**Kick-off: 24 V brushless worm gear motor**

Our customer is a brand that sells drives online to robot builders and makers of small machines. They need a compact, reversible motor that holds its load with the power off. We plan 50,000 a year. It is a middle-priced product: cost matters, but a returned unit costs more than a slightly dearer part.

**Performance**
- 0.49 N m rated torque (0.5 kg on a 100 mm arm), about 36 rpm unloaded at 24 V, and at most 13 W drawn at rated load.
- No more than 2 degrees of free rock at the output.
- Supplies from 12 to 36 V.
- Inputs for speed, stop and direction, and a speed signal out, with no separate driver to buy.

**Fit**
- Buyers' plates are already drilled for four M3 screws on 33 x 18 mm. The output is centred across the 18 mm, 9 mm inside one short row. The unit must seat flat.
- Buyers' couplings take a 6 mm D-shaft, 5.4 mm across the flat, with an M3 thread in its end. They need 10 mm of flat beyond a 2 mm plate.
- At most 100 mm long and 36 mm wide, and 32 mm deep behind the plate, without loose leads.
- At most 300 g with everything in the box.
- Some buyers have only a flat base. They must be able to mount the unit with what we pack, facing either way.

**Use and abuse**
- Indoors and dry.
- Reversed supply leads or a blocked output must not kill it.
- A tug on the leads must break nothing inside, and a buyer must be able to replace damaged leads.

We are a small-motor maker with casting, moulding, presswork, machining, gear cutting, winding and board assembly. Our regular suppliers cover forgings, extrusions, powder metal, springs, magnets, bearings, heat treatment, plating and fasteners.

The designer's answer:

## From a 100 mm arm to a ratio

The load is 0.5 kg x 9.81 x 0.1 m = 0.49 N m. At 36 rpm that is 1.85 W. A small rotor gives this power at high speed, so I choose about 12,000 rpm and a ratio of 26 x 22/11 x 25/10 x 26/10 = 338. The output then turns at 35.5 rpm.

The teeth must also survive a blocked output. The driver limits the current to 0.9 A. With 0.018 N m/A and an estimated 34% efficiency, 0.9 x 0.018 x 338 x 0.34 = 1.86 N m. I rate the peak at 1.8 N m and size the gears for it. A sudden stop adds the rotor's momentum, which no current limit holds back; that shock has still to be worked out.

## Fitting a 28 mm motor behind a flat plate

| Choice | Taken | Alternative, and why it loses |
|---|---|---|
| Place of the worm | First stage; about 35 N on its wheel at peak | On the output, with a wheel of the output gear's 10.4 mm pitch radius, the sliding teeth bear 1.8/0.0104 = 173 N |
| Motor height | Axis 8.5 mm above the box's underside | At mid-box, 10.75 mm, the can stands 1.25 mm above the mounting plane and the worm runs into the second cluster's wheel |
| Motor screws | From inside, through an open far end | Outside the can, 14 + 2.35 = 16.35 mm off its axis, two opposed screws can't both land on the 32 x 19.5 mm end wall |
| Rotor sensing | Main magnet runs 6.5 mm past the stack | A separate sensor magnet must be aligned on every rotor |
| Leads | Plug | Soldered leads pass a tug to the board |

The box is 32 x 46 x 21.5 mm. Its four mounting bosses stand 2 mm above the cover, which leaves the can 1 mm below their plane.

## Four stages stacked around the worm

The worm has one start, module 0.4 and a 6.4 mm pitch diameter. Its lead angle is atan(0.4/6.4) = 3.6 degrees, so it locks down to a friction of about 0.06. The thread is cut thin for 0.12 mm of backlash, because the motor is located by a cast pilot hole.

The spur modules rise with torque: 0.5, 0.6 and 0.8. At 1.8 N m the wheels see about 50, 92 and 173 N before losses, on faces 2, 3.3 and 6 mm wide. Pinions of 10 and 11 teeth are shifted outward by 0.4 module. I estimate root stresses of 230 MPa in the sintered wheels and 290 MPa in the 22-tooth wheel, still to be tested.

The worm's top is at 12.1 mm and the second cluster's wheel starts at 12.5 mm, so one passes over the other. A 6.5 mm spacer lifts the first cluster to mesh there.

The idle gears turn on hardened pins of 3 and 3.5 mm, pressed into the housing and located in the cover. The output runs in two flanged, oil-filled bushes with centres 18.4 mm apart. Two shims leave 0.3 mm of end play.

## A motor that takes the worm's thrust

The stator has six teeth and 32 sheets of 0.5 mm, a 16 mm stack. Each phase has two 1.8 ohm coils in series, so there are 7.2 ohms between leads in star. The four-pole magnet is 11 mm across in an 11.6 mm bore, a 0.3 mm air gap.

Two 683 ball bearings carry the rotor. The worm overhangs the front one. At peak, 35 N of thrust and 13 N of separating force bend the 2.52 mm nose with up to 240 N mm, which is about 150 MPa. This reverses every turn and is sharpened by the worm's press fit, so the hardened shaft needs a fatigue sum before release.

A wave washer preloads the bearings. A peg, a lug and three unevenly spaced legs set the angles of motor, can, stator and board, so nothing is aligned by eye.

## Driver and leads

The board sits behind the stator on three soldered phase pins. It limits current, stops the motor at 95 C and blocks a reversed supply. Five 26 AWG leads carry plus, ground, speed/stop, direction and six pulses per rotor turn. Their plug stands 2.8 mm out of the rear cap's rim and pulls out by hand. No wire enters the gearbox.

## How each piece is made at 50,000 a year

This volume pays for dies and moulds. On the castings, machining is kept to seats and threads.

| Pieces | Material | Process, and what it asks |
|---|---|---|
| Housing, cover, front shield, rear cap | zinc | Die-cast with draft; seats then machined |
| Output gear, second cluster | sintered steel | Pressed along the axis, hardened |
| First cluster | 42CrMo4 | Metal injection moulded, since dry powder fills its small pinion badly |
| Output shaft | C45 | Turned, milled, hardened, ground |
| Wheel pinion | C45 | Turned, hobbed, hardened, ground |
| Worm | 16MnCr5 | Turned; thread hardened and polished, hub left soft |
| Worm wheel | phosphor bronze | Turned, hobbed straight through |
| Can | S235 | Bored tube, milled, zinc plated |
| Laminations | M400-50A | Stamped and interlocked in the die |
| Insulators | PA6 | Moulded, open-and-shut |
| Motor shaft | stainless 420 | Headed, hardened, ground |
| Rotor core | 11SMnPb30 | Turned, reamed |
| Driver board | FR4 | Etched, placed, reflowed |
| Bracket | DC01 | Stamped, bent, zinc plated |

Bearings, bushes, pins, spacer, shims, magnet, wave washer, phase pins, winding wire, connectors, lead tie, screws and nuts are bought.

## A bracket that faces either way

The bracket is 2 mm thick, with four 3.5 mm holes on the unit's pattern. Two 10 mm holes, 15 mm apart, let the shaft through whichever way the unit is turned. The box clears the foot by 4 mm, enough for 3.1 mm screw heads, and the can lies beyond the foot. The foot is screwed down first, because the unit then covers its slots. Two packed M4 x 16 screws with nuts hold it to a base up to 10 mm thick, so the buyer has no screws to find. They are M4 because an M3 screw of that length would also fit the cover and could run into the gears. The packed M3 x 6 screws hold the unit to the bracket and end flush with the cover's inside.

## Closing it up, and opening it again

1. Wind the stator and build the rotor. Roll the can's lip over the front shield, then fit stator, rotor, board and rear bearing.
2. Fit the cap, stake the can's tabs into it and press on the worm with the shaft's rear end backed.
3. Press in the lower bush and screw the motor to the housing through the open far end.
4. Press in the pins. Add the spacer, worm wheel, output with its shims, second cluster and first cluster, and grease them.
5. Fit the cover, whose end panel closes the far end, with four M2 screws. Plug in the leads.

Buyers can change the leads. The gearbox opens with four screws, but the pressed pins block the motor screws, so a failed motor means a new unit. I accept that for the short box.

## Check against the brief

| Target | Verdict |
|---|---|
| 0.49 N m rated | To be tested; 1.8 N m estimated at the current limit. Whether 9.6 - 1.8 = 7.8 W of heat leaves it below the 95 C stop must be calculated |
| About 36 rpm | To be tested; 35.5 rpm if the rotor reaches 12,000 rpm |
| 13 W | To be tested; estimate 0.4 A x 24 V = 9.6 W |
| Rock within 2 degrees | To be tested; tooth gaps give about 0.8, my estimate with all play is 1.6 |
| Holds unpowered | To be tested; needs worm friction above 0.06, also under vibration |
| 12 to 36 V | Missed in one case: above 34 V, stop before reversing, or braking can overload the controller. Before release, the board must be changed to let the rotor run down by itself before it reverses; how it senses standstill, and holds the new direction back until then, has to be worked out |
| Signals, built-in driver | Provided; to be tested |
| Plate pattern, flat seat | Met: 33 x 18 mm, output 9 mm inside one row; the bosses stand 0.8 mm above all but the shaft |
| D-shaft, M3 end, 10 mm of flat | Met: 11.5 mm beyond a 2 mm plate |
| 100 x 36 x 32 mm | Met: 90.8 x 32.5 x 29 mm |
| 300 g | 282 g estimated: 233 g for the unit, 49 g for the bracket, loose screws and nuts; to be weighed with the instructions, which aren't counted |
| Flat base, either way | Met on bases up to 10 mm thick, drilled through: the M4 screws leave 16 - 2 - 3.2 = 10.8 mm between bracket and nut |
| Reversed leads, blocked output | A reversed supply is blocked; the current limit and the 95 C stop must save a blocked motor; all to be tested; the gears' shock at a sudden stop is open |
| Lead tug, replaceable leads | Plug is replaceable; tug to be tested |
| Indoors, dry | Met; there are no seals |
| Middle price | Not costed; the unit cost is due before release |

The change due before release isn't in the model yet: it still has the unchanged board.

Weak spots still open:
- **Worm wheel:** with no throat, contact starts at an estimated 700 to 870 MPa at rated load, until the worm beds into the bronze. If tests show too much wear, the wheel needs a throat. It can't then pass the worm from above, so it must be slid sideways into mesh before its pin is pressed in.
- **Mounting threads:** they go right through the cover. Beside the worm wheel, a screw more than 1 mm too long can reach the pinion. The instructions must give the length.
- **Thin metal:** only 0.74 mm separates that thread from the pin seat beside it; tightening tests are due.
- **Braking current:** it returns to the supply, which must be able to absorb it; buyers must be told.
- **Plug:** only contact friction holds it, so strong vibration could loosen it. If a shake test does, it needs a catch that still lets go at a tug.
- **Thick bases:** one over 10 mm, or one that can't be reached from below, must be tapped M4 or needs the buyer's own screws. I have yet to ask the customer what to pack for these.

design.py (build123d, millimetres) builds the pieces and their assembly, and ends with product, the parts list, where each made piece names the folder of its shop programs. Its other words: bodies: what moves as one, the first standing still; joins: how the copies of a body hold; joints: a tree, each at 0 in the pose drawn; flexible: thin and springy; couples: gears, screws, belts and cables; cables: drawn only; order: each copy with the way it comes from, and how far; show: about six seconds of the product at work; stands: false if it is held, hung or bolted down; mounted: what a wall, door or bench holds; set: formed after fitting; beside: lies by the product; in_place: wound, tied or threaded where it sits; yearly: how many are made in a year; spec: the ratings, loads, sizes and flows of such a product; lead: screwed in along its way; drives: what moves each axis; tools: tool points with their payload. Part 1 of 2:

FILE: design.py
"""Brushless worm gear motor 24 V, 338:1, with its bracket and screws."""

from math import acos, atan, atan2, cos, degrees, hypot, pi, radians, sin, sqrt, tan

from build123d import *


# ---- Gearbox. Its origin is the output axis on the housing's underside; y runs toward the motor.
BOX_W, BOX_R = 32, 2
FAR_END, MOTOR_FACE = -15, 31
HOUSING_H, COVER_T = 19.5, 2
WALL, FLOOR = 1.5, 1.5
OUT_DRAFT, IN_DRAFT, BOSS_DRAFT = 0.7, 1.4, 4
EDGE_R, ROOT_R = 0.4, 0.4
LEAD_IN = 0.3
PANEL_W, PANEL_GAP = 23.6, 0.1
PANEL_T = 1.9
MOUNT_PITCH_X, MOUNT_PITCH_Y, MOUNT_FAR = 18, 33, -9
MOUNTS = [(x * MOUNT_PITCH_X / 2, MOUNT_FAR + y * MOUNT_PITCH_Y) for y in (0, 1) for x in (-1, 1)]
MOUNT_D, MOUNT_H, MOUNT_THREAD, M3_DRILL = 7.4, 2, 3, 2.5
HUB_D, HUB_H = 13, 1.2
UNDER_HUB_H, INNER_HUB_D, INNER_HUB_H = 1.7, 14.5, 0.8
PAD_L, PAD_W = 16.2, 5.6
SCREW_INSET, MOVED_SCREW_Y = 2.2, 20.5
SCREW_X = BOX_W / 2 - SCREW_INSET
COVER_SCREWS = [(-SCREW_X, FAR_END + SCREW_INSET), (SCREW_X, FAR_END + SCREW_INSET), (-SCREW_X, MOVED_SCREW_Y), (SCREW_X, MOTOR_FACE - SCREW_INSET)]
COVER_THREAD, COVER_SCREW_HEAD, COVER_SCREW_HOLE = 2, 3.5, 2.2  # ISO 7046 M2, head at its least size
COVER_HEAD_LAND = 0.3
COVER_SCREW_L, COVER_TAP_DEPTH, COVER_DRILL, COVER_DRILL_DEPTH = 8, 6.8, 1.6, 8
COLUMN_R = 2.1
RIB_W, RIB_H, RIB_PLAY = 1, 0.8, 0.05
WEB_T, WEB_H = 1.2, 3

PRESSURE_ANGLE, SHIFT = 20, 0.4  # the pinions are shifted out; only the output gear is shifted in
BACKLASH, OUTPUT_BACKLASH = 0.05, 0.07
TOOTH_FILLET = 0.38  # the radius at each tooth's root, in modules (ISO 53)
WORM_MODULE, WORM_PITCH_D, WHEEL_TEETH = 0.4, 6.4, 26
FIRST_MODULE, WHEEL_PINION_TEETH, FIRST_TEETH = 0.5, 11, 22
SECOND_MODULE, FIRST_PINION_TEETH, SECOND_TEETH = 0.6, 10, 25
OUTPUT_MODULE, LAST_PINION_TEETH, OUTPUT_TEETH = 0.8, 10, 26
WORM_LEAD = pi * WORM_MODULE
LEAD_ANGLE = degrees(atan(WORM_MODULE / WORM_PITCH_D))  # 3.6 degrees: it locks down to a friction of 0.06
WORM_D, WORM_ROOT_D = WORM_PITCH_D + 2 * WORM_MODULE, WORM_PITCH_D - 2.5 * WORM_MODULE
WORM_ROOT_GAP, WORM_PLAY = 0.35, 0.05  # the thread is cut thin, for the backlash that the cast pilot hole asks for
WHEEL_D = WORM_MODULE * (WHEEL_TEETH + 2)
MOTOR_X, MOTOR_Z = -2.5, 8.5  # the can stays 1 under the plane of the mounting bosses
WORM_CENTRES = (WORM_PITCH_D + WORM_MODULE * WHEEL_TEETH) / 2 + WORM_PLAY
FIRST_CENTRES = FIRST_MODULE * ((WHEEL_PINION_TEETH + FIRST_TEETH) / 2 + SHIFT)
SECOND_CENTRES = SECOND_MODULE * ((FIRST_PINION_TEETH + SECOND_TEETH) / 2 + SHIFT)
OUTPUT_CENTRES = OUTPUT_MODULE * (LAST_PINION_TEETH + OUTPUT_TEETH) / 2
PAD_Y = sqrt(OUTPUT_CENTRES**2 - (SECOND_CENTRES / 2) ** 2)
FIRST_AT, SECOND_AT = (SECOND_CENTRES / 2, PAD_Y), (-SECOND_CENTRES / 2, PAD_Y)
WHEEL_X = MOTOR_X + WORM_CENTRES
WHEEL_AT = (WHEEL_X, PAD_Y + sqrt(FIRST_CENTRES**2 - (FIRST_AT[0] - WHEEL_X) ** 2))
WHEEL_W, WHEEL_BORE, PRESS = 4, 4.5, 0.02
FIRST_W, SECOND_W, OUTPUT_W = 2, 3.3, 6
POST_TOP = 5.8  # the motor screws pass over all three posts on a straight driver
SPACER_D, SPACER_BORE, SPACER_L = 5, 3.2, 6.5
FIRST_Z, OUTPUT_Z = POST_TOP + SPACER_L, POST_TOP  # undersides
SPIGOT_L = MOTOR_Z + WHEEL_W / 2 - POST_TOP
END_PLAY, GEAR_GAP, PIN_BOSS_H = 0.3, 0.4, 1
GEAR_TOP = HOUSING_H - PIN_BOSS_H - END_PLAY
SECOND_TOP = GEAR_TOP - FIRST_W - GEAR_GAP
SMALL_PIN_D, LARGE_PIN_D, PIN_L, PIN_END = 3, 3.5, 17.8, 0.15  # needle rollers ISO 3096, length h13: never longer, 0.27 shorter at most
PIN_FOOT, PIN_PLAY, PIN_SEAT_PLAY = 2.5, 0.03, 0.05
PIN_TOP = PIN_FOOT + PIN_L
POST_WALL, PIN_BOSS_WALL, REAM_STOCK, REAM_RUN_OUT = 1.3, 0.65, 0.2, 0.6
PINS = [(WHEEL_AT, SMALL_PIN_D, GEAR_TOP), (FIRST_AT, SMALL_PIN_D, GEAR_TOP), (SECOND_AT, LARGE_PIN_D, SECOND_TOP)]  # place, diameter, top of its gear
PIN_SEAT_DEPTH = PIN_TOP - HOUSING_H + 0.1  # above the cover's underside

# ---- Output shaft and its bushes
SHAFT_D, SHAFT_PLAY, SHAFT_OUT = 6, 0.03, 15.5
FLAT_ACROSS, FLAT_L, FLAT_ANGLE = 5.4, 12, 45  # 6 mm D-shaft
END_THREAD, END_THREAD_DEPTH, END_DRILL_DEPTH, END_SINK = 3, 12, 13.5, 3.6
BUSH_D, BUSH_PRESS = 10, 0.03
BUSH_L, BUSH_FLANGE_D, BUSH_FLANGE_T = 6, 14, 2  # ISO 2795
SHIM_D, SHIM_T = 12, 0.3  # DIN 988
COLLAR_D, GEAR_HUB_D, HUB_BLEND = 9, 11, 0.6
GEAR_BORE, GEAR_FLATS, GEAR_PLAY = 7.5, 6.3, 0.1  # two flats carry the torque, and retaining compound fills the play
LOWER_SHIM_Z = FLOOR + INNER_HUB_H + BUSH_FLANGE_T
GEAR_HUB_Z = LOWER_SHIM_Z + SHIM_T
SEAT_Z, COLLAR_Z = GEAR_HUB_Z + 0.2, OUTPUT_Z + OUTPUT_W
COLLAR_TOP = HOUSING_H - INNER_HUB_H - BUSH_FLANGE_T - SHIM_T - END_PLAY
SHAFT_FOOT, SHAFT_TOP = END_PLAY - UNDER_HUB_H, HOUSING_H + COVER_T + SHAFT_OUT

# ---- Motor. Its origin is the middle of the mounting face; z runs to the rear, y down.
CAN_D, CAN_FRONT, CAN_END, CAN_R, MOTOR_L = 28, 3, 40, 1.3, 42
CAN_T, CAN_LIP_T, CAN_MOUTH, CAN_MOUTH_L = 1, 0.6, 26.6, 0.5
CAN_BORE, SHIELD_SEAT = CAN_D - 2 * CAN_T, CAN_D - 2 * CAN_LIP_T
CURL_Z = CAN_FRONT + CAN_R  # in front of this, the can's lip is rolled over the shield
SHIELD_D = 25.2
SHIELD_L, SHIELD_T, SHIELD_RIM, SHIELD_HUB_D, SHIELD_BOSS_D, SHIELD_PLAY = 6.5, 1.5, 1.2, 9.6, 4.4, 0.04
KEY_ANGLE, KEY_W, KEY_L, KEY_PLAY = 90, 2, 1.2, 0.1  # the shield's lug clocks the can, on the underside
BEARING_BORE, BEARING_D, BEARING_W, BEARING_R, INNER_RING_D, OUTER_RING_BORE = 3, 7, 3, 0.1, 4.3, 4.6  # 683ZZ
BEARING_SEAT, JOURNAL_D = BEARING_D + 0.02, BEARING_BORE + 0.003  # tight on the shaft only (k5); the outer rings slide in and are bonded
SEAT_MOUTH, SEAT_MOUTH_L = 8, 2  # catches the front bearing when the magnet pulls the rotor aside
WAVE_D, WAVE_BORE, WAVE_T, WAVES, WAVE_FREE, WAVE_FITTED, WAVE_GAP = BEARING_SEAT + 0.03, 5.6, 0.1, 3, 1, 0.6, 1  # the gap stays open when the waves flatten
PILOT_D, PILOT_L, PILOT_PLAY, LIP_HOLE = 7.5, 1.5, 0.1, 5
MOTOR_PCD, MOTOR_THREAD, MOTOR_DRILL, MOTOR_SCREW_HOLE, MOTOR_SCREW_L, SCREW_SEAT_D = 12.5, 2.5, 2.05, 2.7, 8, 5.1
MOTOR_SCREWS = [(k * MOTOR_PCD / 2, 0) for k in (-1, 1)]
PEG_D, PEG_L = 2, 1.2  # above the pilot, on the screws' circle: it clocks the motor on the housing
TABS, TAB_W, TAB_L, TAB_LEAN, TAB_TURN = 4, 2.4, 1.8, 0.7, 15
CAP_TURN = TAB_TURN + 180 / TABS  # the cap is gated between two notches
CAP_T, CAP_WALL, CAP_R, CAP_SPIGOT_L, CAP_HUB_D, CAP_HUB_H, CAP_PLAY = 1.2, 0.9, 0.5, 2, 9.6, 1.5, 0.04
CAP_FLOOR_Z = MOTOR_L + CAP_HUB_H - CAP_WALL
FRONT_BEARING_Z, REAR_BEARING_Z = 1, CAP_FLOOR_Z - WAVE_FITTED - BEARING_W
SLOTS, LAMINATIONS, LAMINATION_T = 6, 32, 0.5
STATOR_D, YOKE_BORE, SHOE_D, STATOR_BORE, TOOTH_W, SLOT_MOUTH = CAN_BORE - 0.08, 22.4, 13.4, 11.6, 3.2, 2
INTERLOCK_D, INTERLOCK_H, INTERLOCK_AT, INTERLOCK_PRESS = 1.2, 0.2, 11.3, 0.01  # half-sheared pegs, by which the die stacks the sheets
KEYWAY_W, KEYWAY_DEPTH, KEYWAY_ANGLE, STATOR_KEY_L = 1.6, 1.2, 180, 1.5  # clocks both insulators on the stack
STACK_L = LAMINATIONS * LAMINATION_T
LINER_T, LINER_L, LINER_DRAFT = 0.75, STACK_L / 2 - 0.05, 0.5  # the two liners meet in the middle of each slot
END_PLATE_T, END_PLATE_D, GUIDE_H, GUIDE_W = 0.8, 25.4, 3.5, 4.6
LEG_D, LEG_H, LEG_AT, LEG_POCKET, LEG_PLAY = 2.4, 7, 11, 1.5, 0.1
PHASE_TEETH, LEG_SHIFT = (60, 180, 300), (0, 0, 5)  # one leg stands aside, so that shield, stator and board fit one way only
LEG_ANGLES = [tooth + shift for tooth, shift in zip(PHASE_TEETH, LEG_SHIFT)]
LEGS = [(LEG_AT * cos(radians(angle)), LEG_AT * sin(radians(angle))) for angle in LEG_ANGLES]
COIL_IN, COIL_OUT, COIL_THIN, COIL_THICK, COIL_R = 7.2, 9.4, 1.5, 2.2, 0.5
STACK_Z = SHIELD_L - LEG_POCKET + LEG_H
PHASE_PIN_D, PHASE_PIN_HOLE, PHASE_PIN_SEAT, PHASE_PIN_COLLAR = 1, 0.95, 3, (1.8, 0.4)
ROTOR_SHAFT_D, NOSE_D, CORE_LAND, SHAFT_COLLAR_D, SHAFT_COLLAR_L, GLUE_GAP = 4, 2.5, 4, 5.2, 1, 0.04
MAGNET_D, MAGNET_BORE, MAGNET_L = 11, 8, 22.5  # it runs on past the stack, and its own poles work the Hall latches
CORE_D, CORE_FLANGE_D, CORE_FLANGE_T = MAGNET_BORE - GLUE_GAP, 9, 1
CORE_Z, CORE_L = STACK_Z - CORE_FLANGE_T, MAGNET_L + CORE_FLANGE_T
WORM_Z, WORM_THREAD_L, WORM_HUB_D = -12, 6.5, 4.2  # the tip; the hub stops on the front bearing's inner ring
WORM_L, WORM_BORE_L, WORM_LEAD_IN = FRONT_BEARING_Z - WORM_Z, 6, 0.2
NOSE_Z = FRONT_BEARING_Z - WORM_BORE_L + 0.3
WAYS, WAY_PITCH, WAY_HOLE, SOCKET_X, SOCKET, SOCKET_SHIFT = 5, 1.5, 0.73, -8, (3.5, 9, 4.5), 0.45  # JST ZH
BOARD_D, BOARD_T, BOARD_HOLE, PHASE_HOLE = 25.4, 1, 5, 1.2
BOARD_Z = MOTOR_L - SOCKET[2] - BOARD_T  # the socket fills the cap's window, flush with its face, and the plug stands out
PLUG_H, PLUG_TOP, WINDOW_PLAY = 5.5, 7.3, 0.4
LEAD_D, STRIPPED_L = 1.1, 6

# ---- Bracket, sized so that its holes meet the cover's. Its origin is under the middle of the upright's inner face.
BRACKET_W, BRACKET_H, BRACKET_FOOT, BRACKET_T, BRACKET_BEND, BRACKET_R = 45, 37.5, 28, 2, 1, 1.2
BRACKET_AXIS_Z, BRACKET_HOLE, BRACKET_BORE = 22, 3.5, 10  # the box clears the foot by 4, for the heads of the foot's screws
BRACKET_BORE_PITCH = MOUNT_PITCH_Y + 2 * MOUNT_FAR
SLOT_L, SLOT_W, SLOT_PITCH, SLOT_Y = 19, 4.5, 32, -13.5
BRACKET_AT, BRACKET_TURN = (-66, 10), -8
LOOSE_SCREWS = [(15, -33), (21, -34), (13, -39), (19, -40)]
LOOSE_BASE_SCREWS, LOOSE_BASE_NUTS = [(-5, -35), (-14, -34)], [(4, -36), (-10, -43)]

UP = (Align.CENTER, Align.CENTER, Align.MIN)
DOWN = (Align.CENTER, Align.CENTER, Align.MAX)


def slope(angle):
    return tan(radians(angle))


def turned(*corners):
    """A half section for revolving about Z, from (diameter, z) corners."""
    with BuildSketch(Plane.XZ) as section:
        Polygon(*[(d / 2, z) for d, z in corners], align=None)
    return section.sketch


def drilled(d, top, depth):
    """The corners that end a hole's section in a 118 degree drill point."""
    return [(d, top - depth), (0, top - depth - d / 2 / slope(59))]


def gear_outline(module, teeth, shift=0.0, backlash=0.0):
    """Involute teeth with round roots; one tooth points along +X."""
    alpha = radians(PRESSURE_ANGLE)
    pitch = module * teeth / 2
    base, tip, root = pitch * cos(alpha), pitch + module * (1 + shift), pitch - module * (1.25 - shift)

    def flank(r, side, centre):
        roll = acos(min(base / r, 1))
        half = (pi / 2 + 2 * shift * tan(alpha) - backlash / module) / teeth + tan(alpha) - alpha - tan(roll) + roll
        return (r * cos(centre + side * half), r * sin(centre + side * half))

    radii = [base + (tip - base) * k / 6 for k in range(7)]
    with BuildSketch() as outline:
        with BuildLine():
            for k in range(teeth):
                here, gap, ahead = (2 * pi * (k + part) / teeth for part in (0, 0.5, 1))
                Line(flank(root, -1, here), flank(base, -1, here))
                Spline([flank(r, -1, here) for r in radii])
                ThreePointArc(flank(tip, -1, here), (tip * cos(here), tip * sin(here)), flank(tip, 1, here))
                Spline([flank(r, 1, here) for r in reversed(radii)])
                Line(flank(base, 1, here), flank(root, 1, here))
                ThreePointArc(flank(root, 1, here), (root * cos(gap), root * sin(gap)), flank(root, -1, ahead))
        make_face()
        fillet(outline.vertices().filter_by(lambda v: hypot(v.X, v.Y) < root + 1e-3), TOOTH_FILLET * module)
    return outline.sketch


def bore(d, bottom, top, lead_in=LEAD_IN):
    """The section of a through bore with a lead-in at each mouth."""
    mouth = d + 2 * lead_in
    return turned((0, bottom), (mouth, bottom), (d, bottom + lead_in), (d, top - lead_in), (mouth, top), (0, top))


def tool(section):
    """A hole's section revolved, to be set in at several places."""
    with BuildPart() as hole:
        revolve(section, Axis.Z)
    return hole.part


def ring(outer, inner, height):
    with BuildPart() as part:
        with BuildSketch():
            Circle(outer / 2)
            Circle(inner / 2, mode=Mode.SUBTRACT)
        extrude(amount=height)
    return part.part


def level(shape, z):
    """The edges that lie flat at that height."""
    return shape.edges().filter_by(lambda e: abs(e.bounding_box().min.Z - z) < 1e-4 and abs(e.bounding_box().max.Z - z) < 1e-4)


SCREW_SEAT_Y = MOTOR_FACE - WALL - (HOUSING_H - MOTOR_Z - SCREW_SEAT_D / 2) * slope(IN_DRAFT)  # the upright seats for the motor screws' heads run out of the drafted wall at their top


# ---------------------------------------------------------------- gearbox


def housing_room():
    """The gear room, open at the top and at the far end."""
    side, back, gate = BOX_W / 2 - WALL, MOTOR_FACE - WALL, PANEL_W / 2
    column, front = SCREW_X - COLUMN_R, FAR_END + SCREW_INSET + COLUMN_R
    corner = MOTOR_FACE - SCREW_INSET - COLUMN_R
    with BuildPart() as room:
        with BuildSketch(Plane.XY.offset(HOUSING_H)) as plan:
            Polygon((-gate, FAR_END - 3), (gate, FAR_END - 3), (gate, front), (side, front), (side, corner), (column, corner), (column, back), (-side, back),
                    (-side, MOVED_SCREW_Y + COLUMN_R), (-column, MOVED_SCREW_Y + COLUMN_R), (-column, MOVED_SCREW_Y - COLUMN_R),
                    (-side, MOVED_SCREW_Y - COLUMN_R), (-side, front), (-gate, front), align=None)
            fillet(plan.vertices().filter_by(lambda v: abs(v.X) < side - 1 and FAR_END < v.Y < back - 1), 1.6)
            fillet(plan.vertices().filter_by(lambda v: abs(abs(v.X) - side) < 1e-4 or v.Y > back - 1e-4), 1)
        extrude(amount=FLOOR - HOUSING_H, taper=IN_DRAFT)
        fillet(level(room, FLOOR).filter_by(lambda e: e.center().Y > FAR_END - 1), ROOT_R)
        with BuildSketch(Plane.XZ.offset(-SCREW_SEAT_Y)):  # seats for the motor screws' heads
            with Locations((MOTOR_X, MOTOR_Z + SCREW_SEAT_D / 4)), Locations(*MOTOR_SCREWS):
                SlotCenterToCenter(SCREW_SEAT_D / 2, SCREW_SEAT_D, rotation=90)
        extrude(amount=0.3)
    return room.part


def housing_casting():
    length = MOTOR_FACE - FAR_END
    with BuildPart() as casting:
        with Locations((0, FAR_END + length / 2)):
            Box(BOX_W, length, HOUSING_H, align=UP)
        walls = casting.faces().filter_by(lambda f: abs(f.normal_at().Z) < 0.5 and f.normal_at().Y < 0.5)  # the motor face stays square
        draft(walls, Plane(origin=(0, 0, HOUSING_H), z_dir=(0, 0, -1)), OUT_DRAFT)
        fillet(casting.edges().filter_by(lambda e: e.bounding_box().size.Z > 1), BOX_R)
        fillet(level(casting, 0), EDGE_R)
        add(housing_room(), mode=Mode.SUBTRACT)
        # Bush boss on both sides of the floor
        Cone(HUB_D / 2 - UNDER_HUB_H * slope(BOSS_DRAFT), HUB_D / 2, UNDER_HUB_H, align=DOWN)
        fillet(level(casting, -UNDER_HUB_H), EDGE_R)
        with Locations((0, 0, FLOOR)):
            Cone(INNER_HUB_D / 2 + INNER_HUB_H, INNER_HUB_D / 2, INNER_HUB_H, align=UP)
        # Posts for the gear pins
        for at, d, _ in PINS:
            r = d / 2 + POST_WALL
            with Locations((*at, FLOOR)):
                Cone(r + (POST_TOP - FLOOR) * slope(BOSS_DRAFT), r, POST_TOP - FLOOR, align=UP)
            fillet(level(casting, FLOOR).filter_by(GeomType.CIRCLE).filter_by(lambda e: (e.arc_center - Vector(*at, FLOOR)).length < 1e-3), ROOT_R)
        # Webs tie the posts to each other and to the wall
        for end in (WHEEL_AT, SECOND_AT, (BOX_W / 2 - WALL - 0.3, PAD_Y)):
            with BuildSketch(Plane.XY.offset(FLOOR)):
                SlotCenterPoint(((FIRST_AT[0] + end[0]) / 2, (FIRST_AT[1] + end[1]) / 2), end, WEB_T + 2 * WEB_H * slope(BOSS_DRAFT))
            extrude(amount=WEB_H, taper=BOSS_DRAFT)
            with BuildSketch(Plane.XY.offset(FLOOR)):
                SlotCenterPoint(((FIRST_AT[0] + end[0]) / 2, (FIRST_AT[1] + end[1]) / 2), end, WEB_T + 2 * WEB_H * slope(BOSS_DRAFT) + 1)
            extrude(amount=0.6, taper=45)
        # Cored holes: the bush seat from above, the motor's pilot, peg and screws by a slide
        revolve(turned((0, -UNDER_HUB_H), (BUSH_D - 0.6, -UNDER_HUB_H), (BUSH_D - 0.2, FLOOR + INNER_HUB_H), (0, FLOOR + INNER_HUB_H)), Axis.Z, mode=Mode.SUBTRACT)
        face = Plane(origin=(MOTOR_X, MOTOR_FACE, MOTOR_Z), x_dir=(1, 0, 0), z_dir=(0, -1, 0))
        with Locations(face):
            pilot = PILOT_D + PILOT_PLAY
            add(tool(turned((0, 0), (pilot + 1, 0), (pilot + 0.1, 0.45), (pilot, WALL + 0.5), (0, WALL + 0.5))), mode=Mode.SUBTRACT)
            with Locations(*MOTOR_SCREWS):
                Cone(MOTOR_SCREW_HOLE / 2 + 0.1, MOTOR_SCREW_HOLE / 2, WALL + 0.5, align=UP, mode=Mode.SUBTRACT)
            with Locations((0, MOTOR_PCD / 2)):
                Cone((PEG_D + PILOT_PLAY) / 2 + 0.1, (PEG_D + PILOT_PLAY) / 2, WALL + 0.5, align=UP, mode=Mode.SUBTRACT)
    return casting.part


def make_gear_housing():
    with BuildPart() as housing:
        add(housing_casting())
        top = FLOOR + INNER_HUB_H
        revolve(turned((0, -UNDER_HUB_H), (BUSH_D, -UNDER_HUB_H), (BUSH_D, top - LEAD_IN), (BUSH_D + 2 * LEAD_IN, top), (0, top)), Axis.Z, mode=Mode.SUBTRACT)
        for at, d, _ in PINS:
            seat, pilot = d - PRESS, d - REAM_STOCK
            with Locations(at):
                add(tool(turned((0, POST_TOP), (seat + 2 * LEAD_IN, POST_TOP), (seat, POST_TOP - LEAD_IN), (seat, PIN_FOOT), (pilot, PIN_FOOT), *drilled(pilot, PIN_FOOT, REAM_RUN_OUT))), mode=Mode.SUBTRACT)
        tap_end = HOUSING_H - COVER_TAP_DEPTH
        with Locations(*COVER_SCREWS):
            add(tool(turned((0, HOUSING_H), (COVER_THREAD, HOUSING_H), (COVER_THREAD, tap_end), (COVER_DRILL, tap_end), *drilled(COVER_DRILL, HOUSING_H, COVER_DRILL_DEPTH))), mode=Mode.SUBTRACT)
    return housing.part


def cover_casting():
    """The cover plate on z = 0, with the end panel hanging from it."""
    length, drop = MOTOR_FACE - FAR_END, HOUSING_H - FLOOR - PANEL_GAP
    with BuildPart() as casting:
        with BuildSketch():
            with Locations((0, FAR_END + length / 2)):
                RectangleRounded(BOX_W, length, BOX_R)
        extrude(amount=COVER_T, taper=2)
        fillet(level(casting, COVER_T), 0.2)
        with BuildSketch(Plane.XY.offset(COVER_T)):
            with Locations(*MOUNTS):
                Circle(MOUNT_D / 2 + MOUNT_H * slope(BOSS_DRAFT) / 2)
        extrude(amount=MOUNT_H, taper=BOSS_DRAFT)
        with BuildSketch(Plane.XY.offset(COVER_T)):
            Circle(HUB_D / 2)
            with Locations((0, PAD_Y)):
                SlotOverall(PAD_L, PAD_W)
        extrude(amount=HUB_H, taper=BOSS_DRAFT)
        fillet(level(casting, COVER_T + MOUNT_H) + level(casting, COVER_T + HUB_H), EDGE_R)
        # End panel: flush with the housing outside, tapered like the opening that it closes
        half = PANEL_W / 2 - PANEL_GAP
        with BuildPart() as panel:
            with BuildSketch(Plane.YZ):
                Polygon((FAR_END, 0), (FAR_END + drop * slope(OUT_DRAFT), -drop), (FAR_END + PANEL_T - drop * slope(IN_DRAFT), -drop), (FAR_END + PANEL_T, 0), align=None)
            extrude(amount=half, both=True)
            draft(panel.faces().filter_by(Axis.X), Plane(origin=(0, 0, 0), z_dir=(0, 0, -1)), IN_DRAFT)
            fillet(level(panel, -drop).filter_by(Axis.Y), ROOT_R)
        fillet(level(casting, 0).filter_by(Axis.X).sort_by_distance((0, FAR_END + PANEL_T, 0))[0], ROOT_R)
        # Inside: bush boss, pin bosses and locating ribs
        Cone(INNER_HUB_D / 2, INNER_HUB_D / 2 + INNER_HUB_H, INNER_HUB_H, align=DOWN)
        for at, d, gear_top in PINS:
            high = HOUSING_H - gear_top - END_PLAY
            with Locations(at):
                r = d / 2 + (PIN_BOSS_WALL if at == WHEEL_AT else POST_WALL)  # the wheel's boss keeps clear of the mounting hole beside it
                Cone(r, r + high * slope(BOSS_DRAFT), high, align=DOWN)
            if at != WHEEL_AT:
                fillet(level(casting, 0).filter_by(GeomType.CIRCLE).filter_by(lambda e: (e.arc_center - Vector(*at, 0)).length < 1e-3), ROOT_R)
        inset = WALL + RIB_PLAY + RIB_W / 2
        with BuildSketch():
            with Locations((inset - BOX_W / 2, 3.5), (BOX_W / 2 - inset, 3.5)):
                SlotOverall(26, RIB_W, rotation=90)
            with Locations((-1.5, MOTOR_FACE - inset)):
                SlotOverall(22, RIB_W)
        extrude(amount=-RIB_H, taper=6)
        # Cored holes
        top = COVER_T + HUB_H
        revolve(turned((0, -INNER_HUB_H), (BUSH_D - 0.2, -INNER_HUB_H), (BUSH_D - 0.6, top), (0, top)), Axis.Z, mode=Mode.SUBTRACT)
        with Locations((*SECOND_AT, PIN_SEAT_DEPTH)):
            Cone(LARGE_PIN_D / 2 - 0.2, LARGE_PIN_D / 2 - 0.4, PIN_SEAT_DEPTH + HOUSING_H - SECOND_TOP - END_PLAY, align=DOWN, mode=Mode.SUBTRACT)
        fillet(level(casting, PIN_SEAT_DEPTH), ROOT_R)
        top = COVER_T + MOUNT_H
        with Locations(*MOUNTS):
            add(tool(turned((0, 0), (M3_DRILL - 0.4, 0), (M3_DRILL - 0.1, top - 0.5), (M3_DRILL + 0.9, top), (0, top))), mode=Mode.SUBTRACT)
        sink = (COVER_SCREW_HEAD - COVER_SCREW_HOLE - 0.2) / 2
        with Locations(*COVER_SCREWS):
            add(tool(turned((0, 0), (COVER_SCREW_HOLE, 0), (COVER_SCREW_HOLE + 0.2, COVER_T - sink), (COVER_SCREW_HEAD, COVER_T), (0, COVER_T))), mode=Mode.SUBTRACT)
    return casting.part


def make_gear_cover():
    with BuildPart() as cover:
        add(cover_casting())
        top = COVER_T + HUB_H
        revolve(turned((0, -INNER_HUB_H), (BUSH_D + 2 * LEAD_IN, -INNER_HUB_H), (BUSH_D, LEAD_IN - INNER_HUB_H), (BUSH_D, top), (0, top)), Axis.Z, mode=Mode.SUBTRACT)
        with Locations(*MOUNTS):
            Cylinder(MOUNT_THREAD / 2, COVER_T + MOUNT_H, align=UP, mode=Mode.SUBTRACT)
        for at, d, gear_top in PINS:
            mouth, seat = gear_top + END_PLAY - HOUSING_H, d + PIN_SEAT_PLAY
            with Locations(at):
                add(tool(turned((0, mouth), (seat + 2 * LEAD_IN, mouth), (seat, mouth + LEAD_IN), (seat, PIN_SEAT_DEPTH), (d - REAM_STOCK, PIN_SEAT_DEPTH),
                                (d - REAM_STOCK, PIN_SEAT_DEPTH + 0.5), (0, PIN_SEAT_DEPTH + 0.5))), mode=Mode.SUBTRACT)
    return cover.part


def output_shaft_corners():
    """(diameter, z) along the turned outside, from the foot up."""
    journal, seat = SHAFT_D - SHAFT_PLAY, GEAR_BORE - GEAR_PLAY
    return [(journal - 2 * LEAD_IN, SHAFT_FOOT), (journal, SHAFT_FOOT + LEAD_IN), (journal, SEAT_Z), (seat - 2 * LEAD_IN, SEAT_Z), (seat, SEAT_Z + LEAD_IN), (seat, COLLAR_Z),
            (COLLAR_D, COLLAR_Z), (COLLAR_D, COLLAR_TOP), (journal, COLLAR_TOP), (journal, SHAFT_TOP - LEAD_IN), (journal - 2 * LEAD_IN, SHAFT_TOP)]


def make_output_shaft():
    tap_end = SHAFT_TOP - END_THREAD_DEPTH
    with BuildPart() as shaft:
        revolve(turned((0, SHAFT_FOOT), *output_shaft_corners(), (END_SINK, SHAFT_TOP), (END_THREAD, SHAFT_TOP - (END_SINK - END_THREAD) / 2),
                       (END_THREAD, tap_end), (M3_DRILL, tap_end), *drilled(M3_DRILL, SHAFT_TOP, END_DRILL_DEPTH)), Axis.Z)
        with Locations((FLAT_ACROSS - SHAFT_D / 2, 0, SHAFT_TOP)):
            Box(SHAFT_D, SHAFT_D, FLAT_L, align=(Align.MIN, Align.CENTER, Align.MAX), mode=Mode.SUBTRACT)
        with Locations((0, 0, COLLAR_Z)), PolarLocations((GEAR_FLATS - GEAR_PLAY) / 2, 2):  # the gear's flats
            Box(SHAFT_D, COLLAR_D, COLLAR_Z - SEAT_Z, align=(Align.MIN, Align.CENTER, Align.MAX), mode=Mode.SUBTRACT)
    return shaft.part


def make_output_bush():
    """Oil-filled; z = 0 is the face of the flange that bears on the boss."""
    d, end = BUSH_D + BUSH_PRESS, BUSH_L - BUSH_FLANGE_T
    with BuildPart() as bush:
        revolve(turned((0, -BUSH_FLANGE_T), (BUSH_FLANGE_D, -BUSH_FLANGE_T), (BUSH_FLANGE_D, 0), (d, 0), (d, end - LEAD_IN), (d - 2 * LEAD_IN, end), (0, end)), Axis.Z)
        revolve(bore(SHAFT_D, -BUSH_FLANGE_T, end), Axis.Z, mode=Mode.SUBTRACT)
    return bush.part


def output_gear_hub():
    hub, r = OUTPUT_Z - GEAR_HUB_Z, GEAR_HUB_D / 2
    with BuildPart() as boss:
        with BuildSketch(Plane.XZ):
            with BuildLine():
                Polyline((r + HUB_BLEND, 0), (0, 0), (0, -hub), (r, -hub), (r, -HUB_BLEND))
                RadiusArc((r, -HUB_BLEND), (r + HUB_BLEND, 0), HUB_BLEND)
            make_face()
        revolve(axis=Axis.Z)
    return boss.part


def output_gear_bore():
    with BuildSketch() as hole:
        Circle(GEAR_BORE / 2)
        Rectangle(GEAR_FLATS, GEAR_BORE, mode=Mode.INTERSECT)
    return hole.sketch


def make_output_gear():
    hub = OUTPUT_Z - GEAR_HUB_Z
    with BuildPart() as gear:
        extrude(gear_outline(OUTPUT_MODULE, OUTPUT_TEETH, -SHIFT, OUTPUT_BACKLASH), amount=OUTPUT_W)
        add(output_gear_hub())
        extrude(Pos(0, 0, -hub) * output_gear_bore(), amount=hub + OUTPUT_W, mode=Mode.SUBTRACT)
        revolve(turned((0, OUTPUT_W - GEAR_BORE / 2 - LEAD_IN), (GEAR_BORE + 2 * LEAD_IN, OUTPUT_W), (0, OUTPUT_W)), Axis.Z, mode=Mode.SUBTRACT)
    return gear.part


def make_second_cluster():
    height = SECOND_TOP - POST_TOP
    with BuildPart() as cluster:
        extrude(gear_outline(OUTPUT_MODULE, LAST_PINION_TEETH, SHIFT), amount=height - SECOND_W)
        extrude(Pos(0, 0, height) * gear_outline(SECOND_MODULE, SECOND_TEETH, backlash=BACKLASH), amount=-SECOND_W)
        revolve(bore(LARGE_PIN_D + PIN_PLAY, 0, height), Axis.Z, mode=Mode.SUBTRACT)
    return cluster.part


def make_first_cluster(stock=0):
    height = GEAR_TOP - FIRST_Z
    with BuildPart() as cluster:
        extrude(gear_outline(SECOND_MODULE, FIRST_PINION_TEETH, SHIFT), amount=height - FIRST_W)
        extrude(Pos(0, 0, height) * gear_outline(FIRST_MODULE, FIRST_TEETH, backlash=BACKLASH), amount=-FIRST_W)
        revolve(bore(SMALL_PIN_D + PIN_PLAY - stock, 0, height, LEAD_IN + stock / 2), Axis.Z, mode=Mode.SUBTRACT)
    return cluster.part


def make_wheel_pinion():
    height, spigot = GEAR_TOP - POST_TOP, WHEEL_BORE + PRESS
    with BuildPart() as pinion:
        revolve(turned((0, 0), (spigot - 2 * LEAD_IN, 0), (spigot, LEAD_IN), (spigot, SPIGOT_L), (0, SPIGOT_L)), Axis.Z)
        extrude(Pos(0, 0, SPIGOT_L) * gear_outline(FIRST_MODULE, WHEEL_PINION_TEETH, SHIFT), amount=height - SPIGOT_L)
        revolve(bore(SMALL_PIN_D + PIN_PLAY, 0, height), Axis.Z, mode=Mode.SUBTRACT)
    return pinion.part


def make_worm_wheel():
    """Right-hand helical teeth at the worm's lead angle, about the middle plane z = 0. They are hobbed straight through; the hard worm beds its own throat into the bronze."""
    twist = degrees(WHEEL_W * slope(LEAD_ANGLE) / (WORM_MODULE * WHEEL_TEETH / 2))
    start = Pos(0, 0, -WHEEL_W / 2) * Rot(0, 0, -twist / 2) * gear_outline(WORM_MODULE, WHEEL_TEETH)
    with BuildPart() as wheel:
        add(Solid.extrude_linear_with_rotation(start.face(), (0, 0, -WHEEL_W / 2), (0, 0, WHEEL_W), twist))
        revolve(bore(WHEEL_BORE, -WHEEL_W / 2, WHEEL_W / 2), Axis.Z, mode=Mode.SUBTRACT)
    return wheel.part


WORM_MESH_Z = WHEEL_AT[1] - MOTOR_FACE - WORM_Z  # a groove faces +X here
WORM_CHAMFER = 1  # to below the root at both ends, so that the thread has no feather edge


def make_worm():
    """One start, right-hand; z = 0 is its tip."""
    over = WORM_D / 2 + 0.1
    flare = WORM_ROOT_GAP / 2 + (over - WORM_ROOT_D / 2) * slope(PRESSURE_ANGLE)
    with BuildPart() as groove:
        with BuildLine() as path:
            Helix(WORM_LEAD, WORM_LEAD, WORM_PITCH_D / 2)
        sweep(turned((WORM_ROOT_D, -WORM_ROOT_GAP / 2), (2 * over, -flare), (2 * over, flare), (WORM_ROOT_D, WORM_ROOT_GAP / 2)), path.line, is_frenet=True)
    with BuildPart() as worm:
        revolve(turned((0, 0), (WORM_D - 2 * WORM_CHAMFER, 0), (WORM_D, WORM_CHAMFER), (WORM_D, WORM_THREAD_L - WORM_CHAMFER), (WORM_D - 2 * WORM_CHAMFER, WORM_THREAD_L),
                       (WORM_HUB_D, WORM_THREAD_L), (WORM_HUB_D, WORM_L), (0, WORM_L)), Axis.Z)
        for turn in range(-3, 4):
            with Locations((0, 0, WORM_MESH_Z + turn * WORM_LEAD)):
                add(groove.part, mode=Mode.SUBTRACT)
        floor, pilot = WORM_L - WORM_BORE_L, NOSE_D - REAM_STOCK
        revolve(turned((0, WORM_L), (NOSE_D + 2 * WORM_LEAD_IN, WORM_L), (NOSE_D, WORM_L - WORM_LEAD_IN), (NOSE_D, floor), (pilot, floor), *drilled(pilot, floor, REAM_RUN_OUT)), Axis.Z, mode=Mode.SUBTRACT)
    return worm.part


def pin(d):
    with BuildPart() as roller:
        Cylinder(d / 2, PIN_L, align=DOWN)
        chamfer(roller.edges().filter_by(GeomType.CIRCLE), PIN_END)
    return roller.part


def make_small_pin():
    return pin(SMALL_PIN_D)


def make_large_pin():
    return pin(LARGE_PIN_D)


def make_spacer():
    return ring(SPACER_D, SPACER_BORE, SPACER_L)


def make_shim():
    return ring(SHIM_D, SHAFT_D + 0.05, SHIM_T)


def cross_recess(span, depth):
    """A cross recess whose mouth lies on z = 0."""
    with BuildPart() as recess:
        for plane in (Plane.XZ, Plane.YZ):
            with BuildSketch(plane):
                Polygon((-span / 2, 0), (-span / 8, -depth), (span / 8, -depth), (span / 2, 0), align=None)
            extrude(amount=span / 10, both=True)
    return recess.part


def make_cover_screw():
    sink, top, tip = (COVER_SCREW_HEAD - COVER_THREAD) / 2, COVER_HEAD_LAND, COVER_HEAD_LAND - COVER_SCREW_L
    with BuildPart() as screw:
        revolve(turned((0, tip), (COVER_THREAD - 0.4, tip), (COVER_THREAD, tip + 0.2), (COVER_THREAD, -sink),
                       (COVER_SCREW_HEAD, 0), (COVER_SCREW_HEAD, top - 0.1), (COVER_SCREW_HEAD - 0.3, top), (0, top)), Axis.Z)
        with Locations((0, 0, top)):
            add(cross_recess(2.2, 1.1), mode=Mode.SUBTRACT)
    return screw.part


def make_motor_screw():
    with BuildPart() as screw:
        with BuildSketch(Plane.XZ):
            with BuildLine():
                Polyline((0.95, 1.4), (0, 1.4), (0, -MOTOR_SCREW_L), (0.95, -MOTOR_SCREW_L), (MOTOR_THREAD / 2, 0.3 - MOTOR_SCREW_L), (MOTOR_THREAD / 2, 0), (2.35, 0), (2.35, 0.2))
                RadiusArc((2.35, 0.2), (0.95, 1.4), -2.6)
            make_face()
        revolve(axis=Axis.Z)
        with BuildSketch(Plane.XY.offset(1.4)):
            RegularPolygon(0.75, 6, major_radius=False)
        extrude(amount=-0.9, mode=Mode.SUBTRACT)
    return screw.part


PAN_HEAD_D, PAN_HEAD_H, BRACKET_SCREW_L = 5.6, 2.4, 6  # ISO 7045 M3


def make_bracket_screw():
    with BuildPart() as screw:
        with BuildSketch(Plane.XZ):
            with BuildLine():
                Polyline((1.6, PAN_HEAD_H), (0, PAN_HEAD_H), (0, -BRACKET_SCREW_L), (1.15, -BRACKET_SCREW_L), (MOUNT_THREAD / 2, 0.35 - BRACKET_SCREW_L),
                         (MOUNT_THREAD / 2, 0), (PAN_HEAD_D / 2, 0), (PAN_HEAD_D / 2, 1))
                RadiusArc((PAN_HEAD_D / 2, 1), (1.6, PAN_HEAD_H), -1.45)
            make_face()
        revolve(axis=Axis.Z)
        with Locations((0, 0, PAN_HEAD_H)):
            add(cross_recess(3, 1.6), mode=Mode.SUBTRACT)
    return screw.part


BASE_THREAD, BASE_HEAD_D, BASE_HEAD_H, BASE_SCREW_L = 4, 8, 3.1, 16  # ISO 7045 M4: too thick for the cover's M3 threads, where its length would reach the gears
BASE_NUT_W, BASE_NUT_H = 7, 3.2  # ISO 4032 M4


def make_base_screw():
    with BuildPart() as screw:
        with BuildSketch(Plane.XZ):
            with BuildLine():
                Polyline((2.3, BASE_HEAD_H), (0, BASE_HEAD_H), (0, -BASE_SCREW_L), (1.55, -BASE_SCREW_L), (BASE_THREAD / 2, 0.45 - BASE_SCREW_L),
                         (BASE_THREAD / 2, 0), (BASE_HEAD_D / 2, 0), (BASE_HEAD_D / 2, 1.3))
                RadiusArc((BASE_HEAD_D / 2, 1.3), (2.3, BASE_HEAD_H), -1.9)
            make_face()
        revolve(axis=Axis.Z)
        with Locations((0, 0, BASE_HEAD_H)):
            add(cross_recess(4.2, 2.2), mode=Mode.SUBTRACT)
    return screw.part


def make_base_nut():
    with BuildPart() as nut:
        with BuildSketch():
            RegularPolygon(BASE_NUT_W / 2, 6, major_radius=False)
        extrude(amount=BASE_NUT_H)
        revolve(bore(BASE_THREAD, 0, BASE_NUT_H, 0.2), Axis.Z, mode=Mode.SUBTRACT)
    return nut.part


# ---------------------------------------------------------------- motor


def shield_room():
    """The hollow in the front shield, between its rim, its hub and its bosses."""
    depth = SHIELD_L - SHIELD_T
    with BuildPart() as room:
        with BuildSketch(Plane.XY.offset(SHIELD_L)) as plan:
            Circle(SHIELD_D / 2 - SHIELD_RIM + depth * slope(BOSS_DRAFT) / 2)
            Circle(SHIELD_HUB_D / 2, mode=Mode.SUBTRACT)
            with Locations(*MOTOR_SCREWS):
                Circle(SHIELD_BOSS_D / 2, mode=Mode.SUBTRACT)
            with Locations(*[(x, -y) for x, y in LEGS]):
                Circle(SHIELD_BOSS_D / 2, mode=Mode.SUBTRACT)
            with Locations((-(MOTOR_PCD / 2 + LEG_AT) / 2, 0)):  # a rib where two bosses stand close
                Rectangle(LEG_AT - MOTOR_PCD / 2, SHIELD_BOSS_D - 1.4, mode=Mode.SUBTRACT)
            fillet(plan.vertices().filter_by(lambda v: abs(v.Y) > 1 and abs(abs(v.Y) - LEGS[0][1]) > 1e-3), 0.8)
        extrude(amount=-depth)
        draft(room.faces().filter_by(lambda f: abs(f.normal_at().Z) < 0.5), Plane(origin=(0, 0, SHIELD_L), z_dir=(0, 0, -1)), BOSS_DRAFT / 2)
        fillet(level(room, SHIELD_T), ROOT_R)
    return room.part


def front_shield_casting():
    flange, flange_z, core = SHIELD_SEAT - SHIELD_PLAY, CAN_FRONT + CAN_LIP_T, BEARING_D - 0.5
    with BuildPart() as shield:
        with BuildSketch(Plane.XZ) as section:
            corners = [(LIP_HOLE, FRONT_BEARING_Z), (LIP_HOLE + 0.2, -PILOT_L), (PILOT_D - 2 * LEAD_IN, -PILOT_L), (PILOT_D, LEAD_IN - PILOT_L), (PILOT_D, 0),
                       (SHIELD_D - 0.2, 0), (SHIELD_D, flange_z), (flange, flange_z), (flange, SHIELD_L - LEAD_IN), (flange - 2 * LEAD_IN, SHIELD_L),
                       (core + 0.4, SHIELD_L), (core, FRONT_BEARING_Z)]
            Polygon(*[(d / 2, z) for d, z in corners], align=None)
            for k, r in ((5, EDGE_R), (7, CAN_R - CAN_LIP_T)):
                fillet(section.vertices().sort_by_distance((corners[k][0] / 2, corners[k][1], 0))[0], r)
        revolve(axis=Axis.Z)
        add(shield_room(), mode=Mode.SUBTRACT)
        with Locations((0, 0, CURL_Z)), PolarLocations(CAN_D / 2 - KEY_PLAY, 1, KEY_ANGLE):
            Box(CAN_T, KEY_W - KEY_PLAY, KEY_L, align=(Align.MAX, Align.CENTER, Align.MIN))
        with Locations((0, -MOTOR_PCD / 2)):
            add(tool(turned((0, 0), (PEG_D, 0), (PEG_D - 0.1, LEAD_IN - PEG_L), (PEG_D - 0.1 - 2 * LEAD_IN, -PEG_L), (0, -PEG_L))))
        pocket, floor = LEG_D + LEG_PLAY, SHIELD_L - LEG_POCKET
        with Locations(*[(x, -y) for x, y in LEGS]):  # the front insulator stands in these, turned over
            add(tool(turned((0, floor), (pocket, floor), (pocket + 0.1, SHIELD_L - LEAD_IN), (pocket + 2 * LEAD_IN, SHIELD_L), (0, SHIELD_L))), mode=Mode.SUBTRACT)
        with Locations(*MOTOR_SCREWS):
            Cone(MOTOR_DRILL / 2 - 0.3, MOTOR_DRILL / 2 - 0.05, SHIELD_L, align=UP, mode=Mode.SUBTRACT)
    return shield.part


def make_front_shield():
    """It carries the front bearing and the motor's threads, and stands between the gearbox and the can's rolled lip."""
    with BuildPart() as shield:
        add(front_shield_casting())
        revolve(turned((0, FRONT_BEARING_Z), (BEARING_SEAT, FRONT_BEARING_Z), (BEARING_SEAT, SHIELD_L - SEAT_MOUTH_L), (SEAT_MOUTH, SHIELD_L), (0, SHIELD_L)), Axis.Z, mode=Mode.SUBTRACT)
        with Locations(*MOTOR_SCREWS):
            add(tool(turned((0, 0), (MOTOR_THREAD + 0.4, 0), (MOTOR_THREAD, 0.2), (MOTOR_THREAD, SHIELD_L), (0, SHIELD_L))), mode=Mode.SUBTRACT)
    return shield.part


def tab_sector(section, width):
    """A piece of a ring, that wide at the can's rim, centred on +X."""
    arc = degrees(width / (CAN_D / 2))
    with BuildPart() as sector:
        revolve(Rot(0, 0, -arc / 2) * section, Axis.Z, arc)
    return sector.part


BLANK_FRONT = CURL_Z - 1.5  # where the lip ends before it is rolled


def make_motor_can(closed=True):
    """A bored tube. Its lip is rolled over the front shield, and its four tabs are staked into the rear cap."""
    lean, curl = TAB_LEAN if closed else 0, CAN_D / 2 - CAN_R
    with BuildPart() as can:
        revolve(turned((SHIELD_SEAT, CURL_Z), (CAN_D, CURL_Z), (CAN_D, CAN_END), (CAN_MOUTH, CAN_END), (CAN_BORE, CAN_END - CAN_MOUTH_L), (CAN_BORE, SHIELD_L), (SHIELD_SEAT, SHIELD_L)), Axis.Z)
        if closed:
            with BuildSketch(Plane.XZ), Locations((curl, CURL_Z)):
                Circle(CAN_R)
                Circle(CAN_R - CAN_LIP_T, mode=Mode.SUBTRACT)
                Rectangle(CAN_R, CAN_R, align=(Align.MIN, Align.MAX), mode=Mode.INTERSECT)
            revolve(axis=Axis.Z)
        else:
            revolve(turned((SHIELD_SEAT, BLANK_FRONT), (CAN_D, BLANK_FRONT), (CAN_D, CURL_Z), (SHIELD_SEAT, CURL_Z)), Axis.Z)
        with PolarLocations(0, TABS):
            add(tab_sector(turned((CAN_MOUTH, CAN_END), (CAN_D, CAN_END), (CAN_D - 2 * lean, CAN_END + TAB_L), (CAN_MOUTH - 2 * lean, CAN_END + TAB_L)), TAB_W))
        with Locations((0, 0, CURL_Z + KEY_L + KEY_PLAY)), PolarLocations(curl, 1, KEY_ANGLE - TAB_TURN):  # slot for the shield's lug
            Box(2 * CAN_R + 1, KEY_W, SHIELD_L, align=DOWN, mode=Mode.SUBTRACT)
    return can.part


def cap_window():
    """It widens toward the inside, to lead the socket in."""
    with BuildPart() as window:
        with BuildSketch(Plane.XY.offset(MOTOR_L - CAN_END)):
            with Locations(Rot(0, 0, -CAP_TURN) * Pos(SOCKET_X + SOCKET_SHIFT, 0)):
                RectangleRounded(SOCKET[0] + WINDOW_PLAY, SOCKET[1] + WINDOW_PLAY, WINDOW_PLAY)
        extrude(amount=-CAP_T, taper=-15)
    return window.part


def rear_cap_casting():
    """z = 0 lies on the can's rim."""
    rim, spigot, seat = MOTOR_L - CAN_END, CAN_BORE - CAP_PLAY, REAR_BEARING_Z - CAN_END
    top, inside, floor = rim + CAP_HUB_H, rim - CAP_T, CAP_FLOOR_Z - CAN_END
    hub, hollow = BEARING_D + 2 * CAP_WALL, spigot - 2 * CAP_WALL
    with BuildPart() as cap:
        with BuildSketch(Plane.XZ) as section:
            corners = [(LIP_HOLE, floor), (BEARING_D - 0.5, floor), (BEARING_D - 0.2, seat), (hub, seat), (hub + 0.2, inside),
                       (hollow - 0.3, inside), (hollow, -CAP_SPIGOT_L), (spigot - 0.7, -CAP_SPIGOT_L), (spigot - 0.1, LEAD_IN - CAP_SPIGOT_L),
                       (spigot, 0), (CAN_D, 0), (CAN_D - 0.2, rim), (CAP_HUB_D + 0.2, rim), (CAP_HUB_D, top), (LIP_HOLE + 0.2, top)]
            Polygon(*[(d / 2, z) for d, z in corners], align=None)
            for k, r in ((4, ROOT_R), (5, ROOT_R), (11, CAP_R), (12, ROOT_R), (13, EDGE_R)):
                fillet(section.vertices().sort_by_distance((corners[k][0] / 2, corners[k][1], 0))[0], r)
        revolve(axis=Axis.Z)
        lean = 2 * TAB_LEAN * rim / TAB_L
        with PolarLocations(0, TABS, TAB_TURN - CAP_TURN):  # sloping notches for the can's tabs
            add(tab_sector(turned((CAN_MOUTH, 0), (CAN_D + 1, 0), (CAN_D + 1, rim), (CAN_MOUTH - lean, rim)), TAB_W + 0.6), mode=Mode.SUBTRACT)
        add(cap_window(), mode=Mode.SUBTRACT)
    return cap.part


def make_rear_cap():
    seat, floor = REAR_BEARING_Z - CAN_END, CAP_FLOOR_Z - CAN_END
    with BuildPart() as cap:
        add(rear_cap_casting())
        revolve(turned((0, seat), (BEARING_SEAT + 2 * LEAD_IN, seat), (BEARING_SEAT, seat + LEAD_IN), (BEARING_SEAT, floor), (0, floor)), Axis.Z, mode=Mode.SUBTRACT)
    return cap.part


def stator_iron():
    with BuildSketch() as iron:
        Circle(STATOR_D / 2)
        Circle(YOKE_BORE / 2, mode=Mode.SUBTRACT)
        Circle(SHOE_D / 2)
        with PolarLocations((SHOE_D + YOKE_BORE) / 4, SLOTS):
            Rectangle((YOKE_BORE - SHOE_D) / 2 + 1, TOOTH_W)
        with PolarLocations(STATOR_BORE / 2, SLOTS, 180 / SLOTS):
            Rectangle(SHOE_D - STATOR_BORE + 0.4, SLOT_MOUTH, mode=Mode.SUBTRACT)
        Circle(STATOR_BORE / 2, mode=Mode.SUBTRACT)
        fillet(iron.vertices().filter_by(lambda v: STATOR_BORE / 2 + 0.1 < hypot(v.X, v.Y) < STATOR_D / 2 - 1), LAMINATION_T / 2)
    return iron.sketch

def make_stator_lamination():
    with BuildPart() as lamination:
        extrude(stator_iron(), amount=LAMINATION_T)
        with BuildSketch(), PolarLocations(STATOR_D / 2, 1, KEYWAY_ANGLE):
            RectangleRounded(2 * KEYWAY_DEPTH, KEYWAY_W, LAMINATION_T / 2)
        extrude(amount=LAMINATION_T, mode=Mode.SUBTRACT)
        with PolarLocations(INTERLOCK_AT, SLOTS // 2):
            Cylinder((INTERLOCK_D + INTERLOCK_PRESS) / 2, LAMINATION_T + INTERLOCK_H, align=UP)
            Cylinder(INTERLOCK_D / 2, INTERLOCK_H, align=UP, mode=Mode.SUBTRACT)
    return lamination.part


BOBBIN_W = TOOTH_W + 2 * LINER_T


def make_stator_insulator():
    """z = 0 lies on the stack; liners reach into the slots, and three legs stand in the front shield or carry the phase pins."""
    inner = STATOR_BORE / 2 + 0.2
    with BuildSketch() as plate:
        Circle(END_PLATE_D / 2)
        Circle(YOKE_BORE / 2 - LINER_T, mode=Mode.SUBTRACT)
        with PolarLocations((COIL_IN + YOKE_BORE / 2) / 2, SLOTS):
            Rectangle(YOKE_BORE / 2 - COIL_IN, BOBBIN_W)
        RegularPolygon(COIL_IN, SLOTS, major_radius=False, rotation=180 / SLOTS)
        with PolarLocations(COIL_IN, SLOTS, 180 / SLOTS):
            Rectangle(4, SLOT_MOUTH, mode=Mode.SUBTRACT)
        Circle(inner, mode=Mode.SUBTRACT)
        fillet(plate.vertices().filter_by(lambda v: abs(hypot(v.X, v.Y) - YOKE_BORE / 2 + LINER_T) < 1e-4 and abs(v.Y) > 1), COIL_R)
    with BuildPart() as insulator:
        extrude(plate.sketch, amount=END_PLATE_T)
        with BuildSketch():
            add(plate.sketch)
            Circle(YOKE_BORE / 2 + 0.5, mode=Mode.INTERSECT)
            add(stator_iron(), mode=Mode.SUBTRACT)
            Circle(SHOE_D / 2 - 0.01, mode=Mode.SUBTRACT)
        extrude(amount=-LINER_L, taper=LINER_DRAFT)
        with BuildSketch(), PolarLocations(END_PLATE_D / 2 - 0.05, 1, KEYWAY_ANGLE):
            RectangleRounded(KEYWAY_DEPTH - 0.4, KEYWAY_W - KEY_PLAY, 0.3, align=(Align.MAX, Align.CENTER))
        extrude(amount=-STATOR_KEY_L, taper=2)
        with PolarLocations(INTERLOCK_AT, SLOTS // 2):  # room for the last sheet's pegs
            Cylinder(INTERLOCK_D / 2 + 0.1, INTERLOCK_H, align=UP, mode=Mode.SUBTRACT)
        with BuildSketch(Plane.XY.offset(END_PLATE_T)):  # guides inside each coil, and outside the three that have no leg there
            with PolarLocations(COIL_IN - 0.5, SLOTS):
                RectangleRounded(0.9, GUIDE_W, 0.3)
            with PolarLocations(LEG_AT, SLOTS // 2):
                RectangleRounded(0.9, GUIDE_W, 0.3)
        extrude(amount=GUIDE_H - END_PLATE_T, taper=1)
        with Locations(*LEGS):
            with Locations((0, 0, END_PLATE_T)):
                Cone(LEG_D / 2 + (LEG_H - END_PLATE_T) * slope(1), LEG_D / 2, LEG_H - END_PLATE_T, align=UP)
            with Locations((0, 0, LEG_H)):
                Cylinder(PHASE_PIN_HOLE / 2, PHASE_PIN_SEAT, align=DOWN, mode=Mode.SUBTRACT)
        with BuildPart(mode=Mode.PRIVATE) as wire_way:  # the wire turns over round edges
            with BuildSketch(Plane.YZ.offset(COIL_IN)):
                Rectangle(BOBBIN_W + 0.2, 2 * END_PLATE_T + 0.2)
                RectangleRounded(BOBBIN_W, 2 * END_PLATE_T, COIL_R, mode=Mode.SUBTRACT)
                split(bisect_by=Plane.XZ, keep=Keep.BOTTOM)
            extrude(amount=COIL_OUT - COIL_IN + 0.1)
        with PolarLocations(0, SLOTS):
            add(wire_way.part, mode=Mode.SUBTRACT)
    return insulator.part


def make_coil():
    """66 turns round the tooth that lies along +X, about the middle of the stack."""
    length = STACK_L + 2 * END_PLATE_T
    with BuildPart() as coil:
        for x, build in ((COIL_IN, COIL_THIN), (COIL_OUT, COIL_THICK)):
            with BuildSketch(Plane.YZ.offset(x)):
                RectangleRounded(BOBBIN_W + 2 * build, length + 2 * build, COIL_R + build)
        loft()
        with BuildSketch(Plane.YZ):
            RectangleRounded(BOBBIN_W, length, COIL_R)
        extrude(amount=COIL_OUT, mode=Mode.SUBTRACT)
    return coil.part


LEG_TOP = STACK_Z + STACK_L + LEG_H


def make_phase_pin():
    """z = 0 is the collar's face, on which the board lies."""
    collar, high = PHASE_PIN_COLLAR
    foot, tip = LEG_TOP - PHASE_PIN_SEAT - BOARD_Z, BOARD_T + 1
    with BuildPart() as terminal:
        revolve(turned((0, foot), (PHASE_PIN_D - 0.4, foot), (PHASE_PIN_D, foot + LEAD_IN), (PHASE_PIN_D, -high), (collar, -high), (collar, 0), (PHASE_PIN_D, 0),
                       (PHASE_PIN_D, tip - LEAD_IN), (PHASE_PIN_D - 0.4, tip), (0, tip)), Axis.Z)
    return terminal.part


def motor_shaft_corners():
    """(diameter, z) from the worm's end to the rear. The core is tight on a short land only, so that pressing it on doesn't buckle the shaft."""
    nose, body, land, end = NOSE_D + PRESS, ROTOR_SHAFT_D - GLUE_GAP, ROTOR_SHAFT_D + PRESS, MOTOR_L + CAP_HUB_H - END_PLAY
    front, rear, collar_z, land_z = FRONT_BEARING_Z + BEARING_W, REAR_BEARING_Z, CORE_Z - SHAFT_COLLAR_L, CORE_Z + CORE_LAND
    return [(nose - 2 * LEAD_IN, NOSE_Z), (nose, NOSE_Z + LEAD_IN), (nose, FRONT_BEARING_Z - 0.2), (JOURNAL_D, FRONT_BEARING_Z + 0.3), (JOURNAL_D, front), (body - 0.4, front), (body, front + 0.2),
            (body, collar_z - 0.6), (SHAFT_COLLAR_D, collar_z), (SHAFT_COLLAR_D, CORE_Z), (land, CORE_Z), (land, land_z), (body, land_z + LEAD_IN),
            (body, rear - LEAD_IN), (body - 0.4, rear), (JOURNAL_D, rear), (JOURNAL_D, end - LEAD_IN), (JOURNAL_D - 2 * LEAD_IN, end)]


def make_motor_shaft():
    corners = motor_shaft_corners()
    with BuildPart() as shaft:
        revolve(turned((0, corners[0][1]), *corners, (0, corners[-1][1])), Axis.Z)
    return shaft.part


def make_rotor_core():
    with BuildPart() as core:
        revolve(turned((0, 0), (CORE_FLANGE_D, 0), (CORE_FLANGE_D, CORE_FLANGE_T), (CORE_D, CORE_FLANGE_T), (CORE_D, CORE_L - LEAD_IN), (CORE_D - 2 * LEAD_IN, CORE_L), (0, CORE_L)), Axis.Z)
        revolve(bore(ROTOR_SHAFT_D, 0, CORE_L), Axis.Z, mode=Mode.SUBTRACT)
    return core.part
